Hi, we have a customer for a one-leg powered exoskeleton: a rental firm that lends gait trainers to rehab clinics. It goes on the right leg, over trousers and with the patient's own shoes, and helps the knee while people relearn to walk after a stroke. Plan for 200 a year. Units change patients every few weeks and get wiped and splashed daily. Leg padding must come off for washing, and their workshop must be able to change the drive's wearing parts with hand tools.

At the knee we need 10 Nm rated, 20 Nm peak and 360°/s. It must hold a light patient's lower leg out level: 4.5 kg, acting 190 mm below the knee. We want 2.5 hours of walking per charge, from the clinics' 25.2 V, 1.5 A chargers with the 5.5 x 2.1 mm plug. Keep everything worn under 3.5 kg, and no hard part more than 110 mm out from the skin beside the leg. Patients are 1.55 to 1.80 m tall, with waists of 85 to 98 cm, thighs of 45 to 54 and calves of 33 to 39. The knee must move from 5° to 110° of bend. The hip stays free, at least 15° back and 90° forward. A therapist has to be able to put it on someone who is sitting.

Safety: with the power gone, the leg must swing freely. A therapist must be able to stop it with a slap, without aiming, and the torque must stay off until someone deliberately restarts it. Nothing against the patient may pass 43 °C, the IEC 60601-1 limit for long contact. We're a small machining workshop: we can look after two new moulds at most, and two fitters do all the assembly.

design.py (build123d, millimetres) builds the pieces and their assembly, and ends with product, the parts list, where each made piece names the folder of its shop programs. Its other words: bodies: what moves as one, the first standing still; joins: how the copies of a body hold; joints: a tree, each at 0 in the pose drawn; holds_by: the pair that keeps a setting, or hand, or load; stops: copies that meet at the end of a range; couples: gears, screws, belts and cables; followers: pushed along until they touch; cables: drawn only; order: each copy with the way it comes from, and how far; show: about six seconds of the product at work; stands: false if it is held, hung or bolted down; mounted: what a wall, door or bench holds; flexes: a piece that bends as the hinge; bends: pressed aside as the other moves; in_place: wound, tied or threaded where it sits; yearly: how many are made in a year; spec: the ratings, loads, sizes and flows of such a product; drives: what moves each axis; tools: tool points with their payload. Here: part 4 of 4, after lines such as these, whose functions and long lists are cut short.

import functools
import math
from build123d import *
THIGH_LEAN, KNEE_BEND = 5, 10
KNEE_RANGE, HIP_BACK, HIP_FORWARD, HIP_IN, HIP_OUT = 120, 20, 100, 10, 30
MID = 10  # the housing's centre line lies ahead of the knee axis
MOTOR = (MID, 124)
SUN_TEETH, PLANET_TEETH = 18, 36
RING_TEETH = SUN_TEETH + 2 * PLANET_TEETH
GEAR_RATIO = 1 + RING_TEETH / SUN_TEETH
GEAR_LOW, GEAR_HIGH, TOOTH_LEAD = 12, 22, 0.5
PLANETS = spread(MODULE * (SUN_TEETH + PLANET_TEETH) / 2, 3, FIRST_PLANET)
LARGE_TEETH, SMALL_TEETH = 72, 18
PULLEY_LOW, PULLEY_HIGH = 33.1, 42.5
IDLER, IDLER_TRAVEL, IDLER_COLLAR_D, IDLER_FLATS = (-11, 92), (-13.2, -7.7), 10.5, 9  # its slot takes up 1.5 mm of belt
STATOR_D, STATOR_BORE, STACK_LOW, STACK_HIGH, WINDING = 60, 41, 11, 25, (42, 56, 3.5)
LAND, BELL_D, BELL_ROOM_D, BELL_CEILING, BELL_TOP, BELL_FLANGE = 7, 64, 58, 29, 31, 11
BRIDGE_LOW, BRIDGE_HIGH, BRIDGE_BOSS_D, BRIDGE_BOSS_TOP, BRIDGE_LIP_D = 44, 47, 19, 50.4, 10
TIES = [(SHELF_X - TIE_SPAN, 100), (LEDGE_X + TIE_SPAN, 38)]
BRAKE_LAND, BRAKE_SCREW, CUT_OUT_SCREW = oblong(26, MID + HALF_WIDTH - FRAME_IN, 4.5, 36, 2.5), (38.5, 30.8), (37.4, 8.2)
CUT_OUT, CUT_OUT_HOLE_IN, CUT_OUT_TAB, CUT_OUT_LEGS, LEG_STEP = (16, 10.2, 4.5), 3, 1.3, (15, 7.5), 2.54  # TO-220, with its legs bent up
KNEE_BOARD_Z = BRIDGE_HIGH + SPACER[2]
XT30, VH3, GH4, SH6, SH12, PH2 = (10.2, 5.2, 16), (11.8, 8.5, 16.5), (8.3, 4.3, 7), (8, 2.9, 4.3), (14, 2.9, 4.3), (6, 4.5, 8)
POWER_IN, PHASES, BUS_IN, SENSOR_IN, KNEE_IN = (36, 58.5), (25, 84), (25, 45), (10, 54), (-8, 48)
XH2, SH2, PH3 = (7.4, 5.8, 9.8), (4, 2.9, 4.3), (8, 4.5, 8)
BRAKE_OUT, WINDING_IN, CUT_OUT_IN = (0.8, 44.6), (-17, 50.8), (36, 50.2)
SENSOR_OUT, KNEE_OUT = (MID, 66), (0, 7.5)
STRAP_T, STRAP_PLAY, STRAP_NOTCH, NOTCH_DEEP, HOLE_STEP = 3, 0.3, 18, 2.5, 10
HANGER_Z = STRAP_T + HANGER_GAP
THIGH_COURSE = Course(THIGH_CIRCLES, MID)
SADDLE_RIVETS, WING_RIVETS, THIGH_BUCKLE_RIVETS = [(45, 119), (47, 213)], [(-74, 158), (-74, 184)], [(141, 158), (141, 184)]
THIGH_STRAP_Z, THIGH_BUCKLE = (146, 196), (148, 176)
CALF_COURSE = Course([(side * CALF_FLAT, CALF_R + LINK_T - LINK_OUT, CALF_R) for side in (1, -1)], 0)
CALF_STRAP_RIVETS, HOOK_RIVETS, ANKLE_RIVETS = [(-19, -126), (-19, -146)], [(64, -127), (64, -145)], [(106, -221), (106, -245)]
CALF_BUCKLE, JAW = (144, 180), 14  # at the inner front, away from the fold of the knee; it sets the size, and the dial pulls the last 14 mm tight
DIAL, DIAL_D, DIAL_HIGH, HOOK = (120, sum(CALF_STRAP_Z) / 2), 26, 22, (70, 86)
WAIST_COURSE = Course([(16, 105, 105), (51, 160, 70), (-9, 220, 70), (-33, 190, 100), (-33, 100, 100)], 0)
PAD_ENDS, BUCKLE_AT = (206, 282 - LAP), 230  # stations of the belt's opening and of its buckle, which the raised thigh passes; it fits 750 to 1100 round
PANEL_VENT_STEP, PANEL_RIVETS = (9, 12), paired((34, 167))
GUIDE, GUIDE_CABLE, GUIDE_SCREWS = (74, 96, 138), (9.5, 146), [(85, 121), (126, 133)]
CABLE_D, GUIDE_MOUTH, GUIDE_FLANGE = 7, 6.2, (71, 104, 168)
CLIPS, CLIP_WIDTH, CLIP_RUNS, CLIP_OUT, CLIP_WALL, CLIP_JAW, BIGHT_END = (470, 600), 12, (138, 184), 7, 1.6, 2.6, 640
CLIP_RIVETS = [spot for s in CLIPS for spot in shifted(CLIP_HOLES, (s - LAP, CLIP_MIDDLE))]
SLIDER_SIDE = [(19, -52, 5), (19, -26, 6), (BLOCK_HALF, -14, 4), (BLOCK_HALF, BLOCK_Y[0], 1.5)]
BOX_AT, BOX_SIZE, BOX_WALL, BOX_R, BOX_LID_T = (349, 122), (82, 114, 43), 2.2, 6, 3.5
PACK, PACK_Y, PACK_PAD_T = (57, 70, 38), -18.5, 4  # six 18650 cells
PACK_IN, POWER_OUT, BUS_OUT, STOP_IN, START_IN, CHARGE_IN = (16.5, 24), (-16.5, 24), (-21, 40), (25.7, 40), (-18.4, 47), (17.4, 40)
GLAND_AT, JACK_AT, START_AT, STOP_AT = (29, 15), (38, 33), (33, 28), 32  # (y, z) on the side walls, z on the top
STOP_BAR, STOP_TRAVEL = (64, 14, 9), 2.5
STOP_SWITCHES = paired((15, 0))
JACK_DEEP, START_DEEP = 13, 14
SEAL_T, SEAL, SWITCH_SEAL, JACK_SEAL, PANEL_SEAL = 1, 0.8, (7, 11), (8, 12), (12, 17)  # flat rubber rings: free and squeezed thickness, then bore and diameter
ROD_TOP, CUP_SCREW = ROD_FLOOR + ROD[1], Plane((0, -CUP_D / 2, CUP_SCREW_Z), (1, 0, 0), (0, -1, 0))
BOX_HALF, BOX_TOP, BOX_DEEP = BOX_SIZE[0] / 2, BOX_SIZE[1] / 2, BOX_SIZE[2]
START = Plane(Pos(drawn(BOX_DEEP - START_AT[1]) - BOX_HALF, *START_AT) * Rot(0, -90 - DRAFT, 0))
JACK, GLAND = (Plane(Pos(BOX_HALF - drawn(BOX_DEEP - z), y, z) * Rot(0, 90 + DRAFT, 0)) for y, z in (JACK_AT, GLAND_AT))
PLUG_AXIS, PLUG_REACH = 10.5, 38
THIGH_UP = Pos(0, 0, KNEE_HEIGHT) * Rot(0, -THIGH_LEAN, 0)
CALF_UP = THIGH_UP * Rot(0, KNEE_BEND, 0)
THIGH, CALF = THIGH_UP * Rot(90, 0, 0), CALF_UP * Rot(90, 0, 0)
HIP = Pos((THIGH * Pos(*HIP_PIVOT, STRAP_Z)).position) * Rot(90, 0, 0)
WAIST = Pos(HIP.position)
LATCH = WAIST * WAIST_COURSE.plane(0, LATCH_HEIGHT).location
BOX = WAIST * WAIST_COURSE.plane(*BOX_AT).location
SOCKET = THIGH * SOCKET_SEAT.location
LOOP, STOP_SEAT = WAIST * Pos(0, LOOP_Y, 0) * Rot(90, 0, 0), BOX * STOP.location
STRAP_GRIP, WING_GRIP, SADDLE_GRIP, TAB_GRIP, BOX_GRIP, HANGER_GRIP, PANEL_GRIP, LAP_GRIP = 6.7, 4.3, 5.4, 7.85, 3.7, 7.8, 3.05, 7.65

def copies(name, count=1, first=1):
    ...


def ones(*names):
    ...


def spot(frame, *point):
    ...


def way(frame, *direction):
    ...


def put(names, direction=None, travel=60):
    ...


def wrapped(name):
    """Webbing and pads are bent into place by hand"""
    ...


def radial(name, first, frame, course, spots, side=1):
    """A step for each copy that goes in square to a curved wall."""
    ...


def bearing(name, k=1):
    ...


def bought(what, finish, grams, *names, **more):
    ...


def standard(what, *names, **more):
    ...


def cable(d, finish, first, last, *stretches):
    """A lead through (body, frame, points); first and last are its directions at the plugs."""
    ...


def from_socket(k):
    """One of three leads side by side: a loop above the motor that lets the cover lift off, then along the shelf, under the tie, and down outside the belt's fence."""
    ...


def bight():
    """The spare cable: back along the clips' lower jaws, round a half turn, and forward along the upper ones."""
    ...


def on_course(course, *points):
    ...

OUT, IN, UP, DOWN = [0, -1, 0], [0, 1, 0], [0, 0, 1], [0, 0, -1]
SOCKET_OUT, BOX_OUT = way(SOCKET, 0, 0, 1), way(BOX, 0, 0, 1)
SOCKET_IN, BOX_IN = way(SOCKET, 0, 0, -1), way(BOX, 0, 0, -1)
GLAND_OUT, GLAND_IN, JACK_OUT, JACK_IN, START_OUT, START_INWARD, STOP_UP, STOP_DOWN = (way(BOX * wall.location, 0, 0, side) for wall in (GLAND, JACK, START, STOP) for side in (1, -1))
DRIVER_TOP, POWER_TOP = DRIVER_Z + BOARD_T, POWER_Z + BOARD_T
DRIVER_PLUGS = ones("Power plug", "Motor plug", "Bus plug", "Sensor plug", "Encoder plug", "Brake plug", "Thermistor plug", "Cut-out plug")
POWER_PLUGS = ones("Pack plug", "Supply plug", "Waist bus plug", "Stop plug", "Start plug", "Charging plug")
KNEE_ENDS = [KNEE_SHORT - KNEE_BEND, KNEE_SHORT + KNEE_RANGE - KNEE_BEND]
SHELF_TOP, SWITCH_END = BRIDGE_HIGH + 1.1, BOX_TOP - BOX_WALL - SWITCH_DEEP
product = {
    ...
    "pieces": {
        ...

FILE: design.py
        **bought("side-release clip buckle for 50 mm webbing, both halves adjustable", "black plastic", 24, "Waist buckle"),
        **bought("adjustable side-release clip buckle for 20 mm webbing, with tab", "black plastic", 7, "Loop buckle"),
        **bought("ratchet reel dial for 1.2 mm lace", "#34352f plastic", 13, "Tightening dial"),
        **bought("lace hook for a reel dial", "#222328 plastic", 7, "Lace hook"),
        **standard("INSERT M3x6", "Cover insert"),
        **standard("ISO7089 M3", "Hanger washer", "Strap washer", finish="blackened steel"),
        **bought("washer ISO 7093 M3, 3.2 x 9 x 0.8", "blackened steel", 0.35, "Pivot washer", "Tail washer"),
        **standard("NYLON M3", "Lid washer", finish="black plastic"),  # they seal the screw holes
        **standard("DIN6799 6", "Idler clip"),
        # Machine screws are locked against the shaking of each step: thread locker in metal, a nylon patch where they pass plastics.
        **standard("ISO4026 M2x3", "Cup screw"),
        **standard("ISO4762 M2x4", "Sensor board screw", "Knee board screw"),
        **standard("ISO4762 M2.5x8", "Driver board screw"),
        **standard("ISO4762 M3x8", "Bell screw", "Resistor screw", "Cut-out screw"),
        **standard("ISO4762 M3x12", "Carrier screw"),
        **standard("ISO4762 M3x20", "Gear screw"),
        **standard("ISO7380 M3x8", "Pivot screw", "Bridge screw", "Strap screw", finish="blackened steel"),
        **standard("ISO7380 M4x10", "Shin shell screw", "Thigh shell screw"),
        **standard("ISO10642 M3x10", "Post screw", "Cover screw"),
        **standard("ISO10642 M4x14", "Bar screw"),
        **standard("ISO10642 M4x12", "Flange screw"),
        **standard("TAPPING 2.2x6.5", "Power board screw"),
        **standard("TAPPING 2.9x9.5", "Guide screw", "Block screw", "Latch screw", "Guard screw", "Knee ring screw"),
        **standard("TAPPING 2.9x13", "Box screw"),
        **{name: {"bought": f"RIVET 3x{grip}", "finish": "black paint"} for name, grip in (
            ("Panel rivet", PANEL_GRIP), ("Hanger rivet", HANGER_GRIP), ("Box rivet", BOX_GRIP), ("Loop rivet", BOX_GRIP), ("Saddle rivet", SADDLE_GRIP), ("Wing rivet", WING_GRIP),
            ("Strap rivet", STRAP_GRIP), ("Buckle rivet", LAP_GRIP), ("Hook rivet", TAB_GRIP), ("Clip rivet", BOX_GRIP))},
    },
    "bodies": {
        "waist": ones("Belt pad"),
        "stop bar": ones("Stop bar"),
        **{f"plunger {k}": [f"Stop plunger-{k}"] for k in (1, 2)},
        "hanger": ones("Hanger", "Pivot plate") + copies("Pivot washer", 2) + copies("Pivot screw", 2),
        "thigh": ones("Main frame", "Hanging strap", "Pivot bush", "Outer cover", "Inner cover", "Knee ring", "Knee cap", "Button", "Cable socket", "Socket nut", "Elbow plug", "Ring gear", "Gear lid", "Motor bell", "Stator",
                      "Toothed belt", "Idler stud", "Idler clip", "Bridge", "Bridge bearing outer ring", "Heat pad", "Driver board", "Sensor board", "Sensor board plug", "Key switch", "Knee encoder board",
                      "Knee board plug", "Output wave washer", "Motor wave washer", "Belt guard", "Brake resistor", "Resistor screw", "Thermal cut-out", "Cut-out screw",
                      "Thigh bar", "Cuff saddle", "Thigh shell", "Inner wing", "Thigh liner", "Thigh strap", "Thigh buckle") + DRIVER_PLUGS + [copy for name, count in (
                          ("Cover insert", 6), ("Cover screw", 6), ("Knee ring screw", 3), ("Light pipe", 3), ("Stop pin", 2), ("Stop pad", 2), ("Output bearing outer ring", 2), ("Gear screw", 6), ("Bell screw", 4),
                          ("Motor bearing outer ring", 2), ("Idler bearing inner ring", 2), ("Bridge post", 2), ("Post screw", 2), ("Bridge screw", 4), ("Driver board screw", 4), ("Sensor board screw", 4), ("Board spacer", 2),
                          ("Knee board screw", 2), ("Lead tie", 2), ("Guard screw", 2), ("Bar screw", 4), ("Strap screw", 2), ("Tail washer", 2),
                          ("Thigh shell screw", 3), ("Saddle rivet", 2), ("Wing rivet", 2), ("Strap washer", 2), ("Buckle rivet", 2)) for copy in copies(name, count)],
        "calf": ones("Calf link", "Carrier", "Carrier cap", "Sun bearing outer ring", "Encoder rod", "Magnet cup", "Cup screw", "Encoder magnet", "Knee pad", "Shin shell", "Shin liner", "Calf strap", "Tightening dial", "Lace hook",
                     "Calf buckle", "Dial strap", "Lower calf strap", "Lower calf buckle") + copies("Strap rivet", 4) + copies("Strap washer", 4, 3) + copies("Hook rivet", 2) + [copy for name, count in (
                         ("Output bearing inner ring", 2), ("Carrier screw", 3), ("Planet pin", 3), ("Thrust washer", 6), ("Needle cage", 3), ("Flange screw", 6), ("Shin shell screw", 4)) for copy in copies(name, count)],
        **{f"planet {k}": [f"Planet-{k}"] for k in (1, 2, 3)},
        "sun": ones("Sun shaft", "Large pulley", "Sun bearing inner ring", "Bridge bearing inner ring"),
        "rotor": ones("Rotor", "Rotor shaft", "Small pulley", "Belt flange") + ["Encoder magnet-2"] + copies("Motor bearing inner ring", 2),
        "idler": copies("Idler bearing outer ring", 2),
    },
    "joins": [
        *([a, b, "press"] for a, b in [
            ("Output bearing outer ring-1", "Main frame-1"), ("Output bearing inner ring-1", "Carrier-1"), ("Output bearing inner ring-2", "Carrier cap-1"),
            ("Motor bearing outer ring-2", "Motor bell-1"), ("Sun bearing outer ring-1", "Carrier cap-1"), ("Sun bearing inner ring-1", "Sun shaft-1"),
            ("Bridge bearing outer ring-1", "Bridge-1"), ("Encoder rod-1", "Carrier-1"), ("Pivot bush-1", "Hanging strap-1"), ("Jack cap-1", "Charging jack-1"),
            *((copy, "Rotor shaft-1") for copy in copies("Motor bearing inner ring", 2)), *((copy, "Idler stud-1") for copy in copies("Idler bearing inner ring", 2)),
            *((copy, "Carrier-1") for copy in copies("Planet pin", 3)), *((copy, "Main frame-1") for copy in copies("Stop pin", 2)), *zip(copies("Stop pad", 2), copies("Stop pin", 2)),
            *((copy, "Outer cover-1") for copy in copies("Cover insert", 6))]),  # the knurled inserts are melted in
        *([a, b, "glue"] for a, b in [
            ("Stator-1", "Motor bell-1"), ("Rotor-1", "Rotor shaft-1"), ("Small pulley-1", "Rotor shaft-1"), ("Encoder magnet-1", "Magnet cup-1"),
            ("Encoder magnet-2", "Small pulley-1"), ("Belt flange-1", "Small pulley-1"), ("Knee cap-1", "Knee ring-1"), ("Pack pad-1", "Box lid-1"), ("Lid gasket-1", "Box lid-1"),
            ("Heat pad-1", "Main frame-1"), *((copy, "Outer cover-1") for copy in copies("Light pipe", 3)),
            ("Tightening dial-1", "Dial strap-1"),
            ("Thigh liner-1", "Thigh shell-1"), ("Shin liner-1", "Shin shell-1"), ("Knee pad-1", "Calf link-1")]),  # these three peel off bonded hook tape, for washing and for the screws under them
        *([a, b, "sew"] for a, b in [
            ("Belt pad-1", "Hip panel-1"),  # through its cloth face, along the upper edge; it folds up off the screws under it
            ("Right waist strap-1", "Hip panel-1"), ("Left waist strap-1", "Hip panel-1"), ("Leg loop-1", "Belt pad-1")]),
        *([a, b, "clamp"] for a, b in [
            ("Waist buckle-1", "Right waist strap-1"), ("Waist buckle-1", "Left waist strap-1"), ("Loop buckle-1", "Leg loop-1"), ("Thigh buckle-1", "Thigh strap-1"),
            ("Calf buckle-1", "Calf strap-1"), ("Calf buckle-1", "Dial strap-1"), ("Lower calf buckle-1", "Lower calf strap-1")]),
        *([copy, "Driver board-1", "solder"] for copy in DRIVER_PLUGS), *([copy, "Power board-1", "solder"] for copy in POWER_PLUGS),
        ["Sensor board plug-1", "Sensor board-1", "solder"], ["Key switch-1", "Sensor board-1", "solder"], ["Knee board plug-1", "Knee encoder board-1", "solder"],
        ["Idler clip-1", "Idler stud-1", "snap"], *([copy, "Bridge-1", "tie"] for copy in copies("Lead tie", 2)),
    ],
    "joints": [
        # Hanger and strap bend and twist along their whole length
        {"name": "hip sideways", "type": "hinge", "on": "waist", "moves": "hanger", "at": spot(LATCH, 0, SLIDER_SIDE[0][1], HANGER_Z + STRAP_T / 2), "axis": [-1, 0, 0], "range": [-HIP_IN, HIP_OUT], "flexes": "Hanger-1", "holds_by": "load"},
        {"name": "hip", "type": "hinge", "on": "hanger", "moves": "thigh", "at": spot(HIP, 0, 0, STRAP_T / 2), "axis": OUT, "range": [-HIP_BACK - THIGH_LEAN, HIP_FORWARD - THIGH_LEAN], "holds_by": "load"},  # it swings freely: the wearer's thigh holds it here and leads it
        {"name": "knee", "type": "hinge", "on": "thigh", "moves": "calf", "at": spot(THIGH, 0, 0, GEAR_LOW), "axis": IN, "range": KNEE_ENDS},
        *({"name": f"planet {k + 1}", "type": "hinge", "on": "calf", "moves": f"planet {k + 1}", "at": spot(CALF, *PLANETS[k], GEAR_LOW), "axis": IN} for k in range(3)),
        {"name": "sun", "type": "hinge", "on": "thigh", "moves": "sun", "at": spot(THIGH, 0, 0, BRIDGE_LOW), "axis": IN},
        {"name": "rotor", "type": "hinge", "on": "thigh", "moves": "rotor", "at": spot(THIGH, *MOTOR, STACK_LOW), "axis": IN},
        {"name": "idler", "type": "hinge", "on": "thigh", "moves": "idler", "at": spot(THIGH, *IDLER, PULLEY_LOW), "axis": IN},
        {"name": "stop", "type": "slide", "on": "waist", "moves": "stop bar", "at": spot(STOP_SEAT, 0, 0, 0), "axis": STOP_DOWN, "range": [0, STOP_TRAVEL], "holds_by": ones("Stop bar", "Stop plunger")},
        *({"name": f"plunger {k}", "type": "slide", "on": "waist", "moves": f"plunger {k}", "at": spot(STOP_SEAT, *at, 0), "axis": STOP_DOWN, "range": [0, STOP_TRAVEL],
           "holds_by": [f"Stop switch-{k}", f"Stop plunger-{k}"]} for k, at in enumerate(STOP_SWITCHES, 1)),
    ],
    "followers": [{"joint": f"plunger {k}", "between": [f"Stop plunger-{k}", "Stop bar-1"], "toward": -1} for k in (1, 2)],
    "stops": [
        *({"joint": "knee", "at": end, "between": ["Calf link-1", pad]} for end, pad in zip(KNEE_ENDS, copies("Stop pad", 2))),
        *({"joint": "hip", "at": end - THIGH_LEAN, "between": ones("Pivot bush", "Pivot plate")} for end in (-HIP_BACK, HIP_FORWARD)),
        {"joint": "stop", "at": 0, "between": ones("Stop bar", "Box lid")},
        {"joint": "stop", "at": STOP_TRAVEL, "between": ones("Stop bar", "Waist box")},
    ],
    "bends": [  # the raised thigh pushes the belt's soft front aside
        *(["Right waist strap-1", copy] for copy in ones("Thigh shell", "Thigh liner", "Thigh buckle")), *([copy, "Thigh shell-1"] for copy in ones("Leg loop", "Hip panel"))],
    "couples": [
        *({"follows": f"planet {k}", "drive": "knee", "ratio": -RING_TEETH / PLANET_TEETH, "between": [f"Planet-{k}", "Ring gear-1"]} for k in (1, 2, 3)),
        {"follows": "sun", "drive": "knee", "ratio": GEAR_RATIO, "between": ones("Sun shaft", "Planet")},
        {"follows": "rotor", "drive": "sun", "ratio": LARGE_TEETH / SMALL_TEETH, "between": ones("Small pulley", "Large pulley"), "belt": "Toothed belt-1"},
        {"follows": "idler", "drive": "sun", "between": ones("Idler bearing outer ring", "Large pulley"), "belt": "Toothed belt-1", "crossed": True},
    ],
    # 0.5 Nm x 24 x 0.88 rated; the driver limits the peak to 9.5 A, 0.95 Nm at the motor
    "drives": [{"joint": "knee", "by": ones("Stator", "Rotor"), "rated": 10, "peak": 20, "speed": 360, "brake": False}],
    "tools": [{"on": "Shin shell-1", "at": spot(CALF_UP, 0, CALF_COURSE.circles[0][1], -190), "payload_kg": 4.5}],  # a 60 kg wearer's shank and foot, held out level; heavier wearers are helped, not carried
    # Rails. Pack 21.6 V (25.2 full), 15 A -> XT30 -> power board: 12 A fuse, transistor that the stop relay holds on -> leg cable, two 1 mm2 cores
    #   -> XT30 -> driver board: bridge, 9 A peak; 12 V 0.1 A for the gate drivers; 3.3 V 0.15 A for controller, CAN, encoders, inertial sensor and lamps.
    # The power board steps its own 3.3 V down from the pack, for the radio module and its CAN transceiver.
    # Motor: three phases, 9.5 A peak, from the bridge by the VH plug; its thermistor by a 2-way lead. Motor encoder, inertial sensor, button and lamps: sensor board, 12-way lead.
    # Knee encoder: 6-way lead. CAN pair and stop loop: 4-way lead from the socket.
    # Stop loop, 10 mA: a relay that holds itself, both stop switches, the thermal cut-out by a 2-way lead, an optocoupler on the driver board, the jack's contact.
    #   The stop bar, a pulled plug, a charger or a frame at 50 C opens it:
    #   the optocoupler shuts the gate drivers at once, and the relay drops the supply in 25 ms. Only the start button pulls the relay in again.
    # Braking: the pack takes it back; from 26.4 V a chopper on the driver board feeds the 10 ohm resistor on the frame, 70 W in pulses, by the XH plug.
    #   The chopper has its own reference, fed from the pack, and stays off when the 3.3 V rail fails. Should it stick on, the cut-out beside the resistor drops the supply.
    # Charging, 25.2 V 1.5 A: jack -> PH plug -> power board: 2 A fuse, blocking diode -> pack. The open jack is dead.
    # No holding brake, no fan, no vent: 13 W of heat at rated torque, about 5 in walking, leave by the covers and by frame, thigh bar, saddle and thigh shell, outside the liner.
    #   The thermistor over the heat pad lowers the current to keep the frame under 41 C, the one in the winding to keep it under 100 C.
    "cables": [
        cable(CABLE_D, "#2a2b2e rubber", GLAND_OUT, IN,
              ("waist", BOX * GLAND.location, [(0, 0, -6), (0, 0, 15), (0, 0, 19)]),
              ("waist", WAIST, on_course(WAIST_COURSE, (411, 24, 151), (429, 20, 147), (448, 10, 140), *bight(), *((s, CLIP_OUT, CLIP_RUNS[1] - 1) for s in (410, 380, BOX_AT[0], 312)), (285, 11, 177))),
              ("waist", WAIST, on_course(WAIST_COURSE, (260, 16, 164), (BUCKLE_AT, 17, 155), (200, 15, 150), (165, 11, 147), *((s, *GUIDE_CABLE) for s in range(GUIDE[2], GUIDE[0] - 1, -8)))),
              ("waist", WAIST, [(60, -18, 134), (40, -44, 104)]),
              ("thigh", THIGH, [(24, 348, 86), (15, 288, 104), (14, 230, 113), (13, 190, 100)]), ("thigh", SOCKET, [(0, -PLUG_REACH, PLUG_AXIS)])),
        *(cable(2, finish, SOCKET_IN, IN, ("thigh", THIGH, [*from_socket(k), (POWER_IN[0], POWER_IN[1] + 2.5 * side, DRIVER_TOP + XT30[2])]))
          for finish, k, side in (("red rubber", 1, 1), ("black rubber", 0, -1))),
        cable(2.2, "grey rubber", SOCKET_IN, IN, ("thigh", THIGH, [*from_socket(-1), (37.5, 47, 32), (33, 45, 26), (27, 45, 23.5), (*BUS_IN, DRIVER_TOP + GH4[2])])),
        *(cable(1.5, finish, OUT, IN, ("thigh", THIGH, [(31 + 1.7 * k, 111, STACK_HIGH + WINDING[2]), (31 + 1.7 * k, 107, 32.6), (31.5 + 1.7 * k, 99, 32.2), (30.5 + 2 * k, 94, 29.8), (PHASES[0] + 3.4 * k + 2, PHASES[1] + 3.5, 29.8), (PHASES[0] + 4 * k, PHASES[1], DRIVER_TOP + VH3[2])]))
          for k, finish in ((-1, "yellow rubber"), (0, "green rubber"), (1, "blue rubber"))),

        cable(1.2, "white rubber", OUT, IN, ("thigh", THIGH, [(27.6, 110, STACK_HIGH + WINDING[2]), (27.6, 106, 32.2), (28, 99, 31.9), (27.4, 94.5, 29.6), (21, 90.5, 28), (16.5, 87, 27), (13, 77, 27), (-8, 66, 24), (-16, 54, 21), (*WINDING_IN, DRIVER_TOP + SH2[2])])),
        *(cable(1, "blue rubber", OUT, IN, ("thigh", THIGH, [(CUT_OUT_SCREW[0] + LEG_STEP * side, CUT_OUT_SCREW[1] + CUT_OUT_LEGS[0], LAND + CUT_OUT_LEGS[1]), (37 + 1.5 * side, 28, 19.5), (36.5 + 0.6 * side, 45, 19.5), (CUT_OUT_IN[0] + side / 2, CUT_OUT_IN[1], DRIVER_TOP + SH2[2])]))
          for side in (1, -1)),
        *(cable(1.2, "white rubber", way(THIGH, -1, 0, 0), IN, ("thigh", THIGH, [(19, BRAKE_SCREW[1] + LEG_STEP * side, LAND + 1.8), (15, 34.5 + side, 13), (10, 36.5 + side, 22), (3, 41 + side, 26), (BRAKE_OUT[0], BRAKE_OUT[1] + 1.25 * side, DRIVER_TOP + XH2[2])]))
          for side in (1, -1)),
        # It is plugged into the driver board before the bridge goes on, and reaches 40 above it; the slack lies below the guard
        cable(2.5, "grey rubber", IN, IN, ("thigh", THIGH, [(*SENSOR_OUT, BRIDGE_HIGH - SH12[2]), (MID, 66, 32), (15, 71, 23), (21, 66, 19), (20, 58, 22), (12, 54, 22), (*SENSOR_IN, DRIVER_TOP + SH12[2])])),
        cable(2, "grey rubber", IN, IN, ("thigh", THIGH, [(*KNEE_OUT, KNEE_BOARD_Z - SH6[2]), (-3, 15, 49), (-10, 29, SHELF_TOP), (-10.5, TIES[1][1], SHELF_TOP), (-10, 43, SHELF_TOP), (-8, 48, 41), (*KNEE_IN, DRIVER_TOP + SH6[2])])),
        *(cable(2, finish, way(BOX, 0, 1, 0), BOX_IN, ("waist", BOX, [(PACK_IN[0] + 2.5 * side, PACK_Y + PACK[1] / 2, 34), (PACK_IN[0] + 2.5 * side, PACK_IN[1], POWER_TOP + XT30[2])])) for finish, side in (("red rubber", -1), ("black rubber", 1))),
        *(cable(2, finish, GLAND_IN, BOX_IN, ("waist", BOX, [(BOX_HALF - 6.5, GLAND_AT[0] - 1, GLAND_AT[1] - side), (22, 28.5, 19 - 1.1 * side), (6, 28.5, 20 - 1.1 * side), (-3 - 1.5 * side, 26, 28 - side), (-10, POWER_OUT[1], 34.5 - 2 * side), (POWER_OUT[0] + 2.5 * side, POWER_OUT[1], POWER_TOP + XT30[2])])) for finish, side in (("red rubber", 1), ("black rubber", -1))),
        cable(2.2, "grey rubber", GLAND_IN, BOX_IN, ("waist", BOX, [(BOX_HALF - 6.5, GLAND_AT[0] + 1.2, GLAND_AT[1]), (22, 31.5, 17), (0, 35, 19), (-15, 39, 24), (*BUS_OUT, POWER_TOP + GH4[2])])),
        cable(1.2, "white rubber", DOWN, UP, ("waist", BOX, [(-13, SWITCH_END, STOP_AT), (-8, SWITCH_END - 5, STOP_AT), (8, SWITCH_END - 5, STOP_AT), (13, SWITCH_END, STOP_AT)])),
        cable(1.2, "white rubber", DOWN, BOX_IN, ("waist", BOX, [(-17, SWITCH_END, STOP_AT), (-10, 30, 29), (10, 31, 25), (21, 37, 24), (STOP_IN[0] - 1, STOP_IN[1], POWER_TOP + PH2[2])])),
        cable(1.2, "white rubber", DOWN, BOX_IN, ("waist", BOX, [(17, SWITCH_END, STOP_AT), (20, 32, 29), (24, 36, 25), (STOP_IN[0] + 1, STOP_IN[1], POWER_TOP + PH2[2])])),
        *(cable(1, "blue rubber", START_INWARD, BOX_IN, ("waist", BOX, [(START_DEEP - SEAL - BOX_HALF, START_AT[0], START_AT[1] + side), (-24.5 + 0.6 * side, 37, 26.5), (-22 + 0.6 * side, 45, 22), (START_IN[0] + side / 2, START_IN[1], POWER_TOP + SH2[2])]))
          for side in (1, -1)),
        *(cable(1.4, finish, JACK_IN, BOX_IN, ("waist", BOX, [(BOX_HALF - JACK_DEEP, JACK_AT[0] + 2 * k, JACK_AT[1]), (23.5, JACK_AT[0] + 2 * k, 29), (20 + k, 39 + 1.5 * k, 24), (CHARGE_IN[0] + 2 * k, CHARGE_IN[1], POWER_TOP + PH3[2])]))
          for finish, k in (("red rubber", -1), ("black rubber", 0), ("white rubber", 1))),
        *(cable(1.2, "grey rubber", *[way(CALF_UP * CALF_COURSE.plane(s, 0).location, -1, 0, 0) for s in (DIAL[0] - 10, HOOK[1])],
                ("calf", CALF_UP, on_course(CALF_COURSE, (DIAL[0] - 7, 7, DIAL[1] + side), (HOOK[1], 6.5, DIAL[1] + side)))) for side in (7, -7)),
    ],
    "order": [
        {"group": "cap", "steps": [put("Carrier cap-1"), put(bearing("Sun"), IN), put("Sun shaft-1", IN)]},
        {"group": "carrier", "steps": [
            put("Carrier-1"), put(copies("Planet pin", 3) + ones("Encoder rod"), OUT), put(copies("Thrust washer", 3), OUT), put(copies("Needle cage", 3), OUT), put(copies("Planet", 3), OUT),
            put(copies("Thrust washer", 3, 4), OUT), put("@cap", OUT), put(copies("Carrier screw", 3), OUT), put(bearing("Output", 2), OUT)]},
        {"group": "bell", "steps": [put("Motor bell-1"), put(bearing("Motor", 2), IN), put("Stator-1", IN)]},
        # The shaft's rear end stands on the anvil, and a sleeve through the bell's hole presses the front bearing on by its inner ring
        {"group": "motor", "steps": [put("Rotor shaft-1"), put("Rotor-1", OUT), put(bearing("Motor"), IN), put("@bell", OUT)]},
        {"group": "driver", "steps": [put("Driver board-1"), put(DRIVER_PLUGS, OUT)]},
        {"group": "sensors", "steps": [put("Sensor board-1"), put("Key switch-1", OUT), put("Sensor board plug-1", IN)]},
        {"group": "knee encoder", "steps": [put("Knee encoder board-1"), put("Knee board plug-1", IN)]},
        {"group": "tensioner", "steps": [put("Idler stud-1"), put(bearing("Idler", 2), IN), put(bearing("Idler", 1), IN), put("Idler clip-1", way(THIGH, -1, 0, 0))]},
        {"group": "bridge", "steps": [put("Bridge-1"), put(bearing("Bridge"), IN)]},
        {"group": "cover", "steps": [
            put("Outer cover-1"), put(copies("Cover insert", 6), IN), put(copies("Light pipe", 3), OUT), put("Button-1", IN), put("Cable socket-1", SOCKET_OUT), put("Socket nut-1", SOCKET_IN, 12),
            put("Knee ring-1", OUT), put(copies("Knee ring screw", 3), IN), put("Knee cap-1", OUT)]},
        {"group": "thigh cuff", "steps": [
            put("Thigh shell-1"), put("Cuff saddle-1", OUT), *radial("Saddle rivet", 1, THIGH_UP, THIGH_COURSE, SADDLE_RIVETS),
            *radial("Inner wing", 1, THIGH_UP, THIGH_COURSE, THIGH_BUCKLE_RIVETS[:1], -1), *radial("Thigh buckle", 1, THIGH_UP, THIGH_COURSE, [(THIGH_BUCKLE[0], 0)]),
            *radial("Buckle rivet", 1, THIGH_UP, THIGH_COURSE, THIGH_BUCKLE_RIVETS), wrapped("Thigh strap-1"),
            *radial("Strap washer", 1, THIGH_UP, THIGH_COURSE, WING_RIVETS, -1), *radial("Wing rivet", 1, THIGH_UP, THIGH_COURSE, WING_RIVETS)]},
        {"group": "calf closure", "steps": [put("Calf buckle-1"), wrapped("Dial strap-1"), *radial("Tightening dial", 1, CALF_UP, CALF_COURSE, [DIAL])]},
        {"group": "calf cuff", "steps": [
            put("Lower calf buckle-1"), wrapped("Lower calf strap-1"), put("Shin shell-1", way(CALF_UP, 0, 0, 1), 200),
            *radial("Strap washer", 3, CALF_UP, CALF_COURSE, ANKLE_RIVETS), *radial("Strap rivet", 1, CALF_UP, CALF_COURSE, ANKLE_RIVETS),
            *radial("Lace hook", 1, CALF_UP, CALF_COURSE, [(HOOK[0], 0)]), *radial("Hook rivet", 1, CALF_UP, CALF_COURSE, HOOK_RIVETS),
            put("@calf closure", way(CALF_UP * CALF_COURSE.plane(CALF_BUCKLE[0], 0).location, 0, 0, 1)), wrapped("Calf strap-1"),
            *radial("Strap washer", 5, CALF_UP, CALF_COURSE, CALF_STRAP_RIVETS, -1), *radial("Strap rivet", 3, CALF_UP, CALF_COURSE, CALF_STRAP_RIVETS)]},
        {"group": "hanger", "steps": [put("Latch slider-1"), put("Hanger-1", IN), put(copies("Hanger washer", 2), IN), put(copies("Hanger rivet", 2), OUT)]},
        {"group": "power", "steps": [put("Power board-1"), put(POWER_PLUGS, BOX_OUT)]},
        {"group": "box lid", "steps": [put("Box lid-1"), put(ones("Pack pad", "Lid gasket"), BOX_IN)]},
        {"group": "jack", "steps": [put("Charging jack-1"), put("Jack seal-1", JACK_OUT)]},
        *({"group": f"switch {k}", "steps": [put([f"Stop switch-{k}", f"Stop plunger-{k}"]), put(f"Switch seal-{k}", STOP_UP)]} for k in (1, 2)),
        {"group": "waist straps", "steps": [put("Waist buckle-1"), wrapped("Right waist strap-1"), wrapped("Left waist strap-1")]},
        {"group": "belt", "steps": [
            put("Hip panel-1"), put("Latch backing-1", IN), *radial("Panel rivet", 1, WAIST, WAIST_COURSE, PANEL_RIVETS), put("Latch block-1", OUT), put(copies("Block screw", 4), IN), put("@waist straps", [1, 0, 0]),
            *radial("Cable guide", 1, WAIST, WAIST_COURSE, [(GUIDE[1], 0)]), *radial("Guide screw", 1, WAIST, WAIST_COURSE, GUIDE_SCREWS, -1),
            *radial("Cable clip", 1, WAIST, WAIST_COURSE, [(s, 0) for s in CLIPS]), *radial("Clip rivet", 1, WAIST, WAIST_COURSE, CLIP_RIVETS),
            put("Waist box-1", BOX_OUT), put(copies("Box rivet", 4), BOX_OUT), put("Loop buckle-1", [-1, 0, 0]), put(copies("Loop rivet", 2), [-1, 0, 0]), wrapped("Leg loop-1"), wrapped("Belt pad-1"),
            put("Panel seal-1", GLAND_OUT, 20), put("Cable gland-1", GLAND_OUT, 20), {"put": ["Gland nut-1"], "path": [way(BOX * GLAND.location, 0, 0, -5), way(BOX, 0, 0, 50)]},
            put("@power", BOX_OUT), put(copies("Power board screw", 4), BOX_OUT),
            put("Panel seal-2", START_OUT, 20), put("Start button-1", START_OUT, 20), {"put": ["Start nut-1"], "path": [way(BOX * START.location, 0, 0, -12.5), way(BOX, 0, 0, 40)]},
            {"put": ["@jack"], "path": [way(BOX * JACK.location, 0, 0, -7), way(BOX, 0, 0, 40)]}, put("Jack nut-1", JACK_OUT, 12), put("Jack cap-1", JACK_OUT, 12),
            *({"put": [f"@switch {k}"], "path": [way(STOP_SEAT, 0, 0, -12), way(BOX, 0, 0, 40)]} for k in (1, 2)),
            put(copies("Switch nut", 2), STOP_UP), put("Stop bar-1", STOP_UP),
            put("Battery pack-1", BOX_OUT), put("@box lid", way(STOP_SEAT, 0, -1, 0)), put(copies("Lid washer", 6), BOX_OUT), put(copies("Box screw", 6), BOX_OUT)]},
        put("Main frame-1"), put(bearing("Output"), OUT), put(copies("Stop pin", 2), IN),
        put("@carrier", OUT), put("Ring gear-1", OUT), put("Output wave washer-1", OUT), put("Gear lid-1", OUT), put(copies("Gear screw", 6), OUT),
        put("Motor wave washer-1", OUT), put("@motor", OUT), put(copies("Bell screw", 4), OUT),
        put(ones("Brake resistor", "Thermal cut-out"), OUT), put(ones("Resistor screw", "Cut-out screw"), OUT),
        put("Heat pad-1", OUT), put("@driver", OUT), put(copies("Driver board screw", 4), OUT), put(copies("Bridge post", 2), OUT), put(copies("Post screw", 2), IN),
        put("Belt guard-1", OUT), put("Large pulley-1", OUT), put("Small pulley-1", OUT), put("Toothed belt-1", OUT), put("Belt flange-1", OUT), put("Encoder magnet-2", OUT),
        put("@bridge", OUT), put(copies("Bridge screw", 3) + copies("Guard screw", 2), OUT), put("@tensioner", way(THIGH, -1, 0, 0), 30), put("Bridge screw-4", OUT),  # the idler slides in against the belt's back
        put("Magnet cup-1", OUT), put("Cup screw-1", way(CALF * CUP_SCREW.location, 0, 0, 1), 10), put("Encoder magnet-1", OUT),
        put("@sensors", OUT), put(copies("Sensor board screw", 4), OUT), put(copies("Board spacer", 2), OUT), put("@knee encoder", OUT), put(copies("Knee board screw", 2), OUT), {"put": copies("Lead tie", 2), "in_place": "tied"},
        put("@cover", OUT, 80), put("Inner cover-1", IN), put(copies("Cover screw", 6), IN), put(copies("Stop pad", 2), IN),
        put("Thigh bar-1", IN), put(copies("Bar screw", 4), IN),
        put("Hanging strap-1", way(THIGH, 0, 1, 0), 120), put(copies("Tail washer", 2), OUT, 15), put(copies("Strap screw", 2), OUT, 15), put("Pivot bush-1", OUT),
        put("Calf link-1", IN), put(copies("Flange screw", 6), IN), put("Knee pad-1", IN),
        put("@thigh cuff", IN), put(copies("Thigh shell screw", 3), IN, 30), wrapped("Thigh liner-1"),
        put("@calf cuff", IN), put(copies("Shin shell screw", 4), IN, 30), wrapped("Shin liner-1"),
        put("Pivot plate-1", IN, 20), put("@hanger", OUT), put(copies("Pivot washer", 2), OUT), put(copies("Pivot screw", 2), OUT),
        put("@belt", UP, 250), put(ones("Toggle latch", "Latch keeper"), OUT), put(copies("Latch screw", 4), OUT), put("Elbow plug-1", SOCKET_OUT, 20),
    ],
    "show": [
        {"move": {"hip": -17, "knee": -4}, "seconds": 0.7},
        {"move": {"hip": 12, "knee": 55}, "seconds": 0.7},
        {"move": {"hip": 24, "knee": -6}, "seconds": 0.7},
        {"move": {"hip": -17, "knee": 0}, "seconds": 0.9},
        {"move": {"hip": 12, "knee": 55, "hip sideways": 6}, "seconds": 0.7},
        {"move": {"hip": 50, "knee": 90, "hip sideways": 0}, "seconds": 1.1},
        {"move": {"hip": 0, "knee": 0}, "seconds": 1.2},
    ],
    "stands": False,
    "mounted": ["Belt pad-1"],  # the wearer's hips carry it
    "spec": {
        "grams": 2900,
        "volts": 21.6, "watts": 30, "run_hours": 2.5,  # drawn from the pack when walking at rated torque; over half of it is work on the leg
        "loads": [{"joint": "knee", "newton_metres": 20}],
    },
}
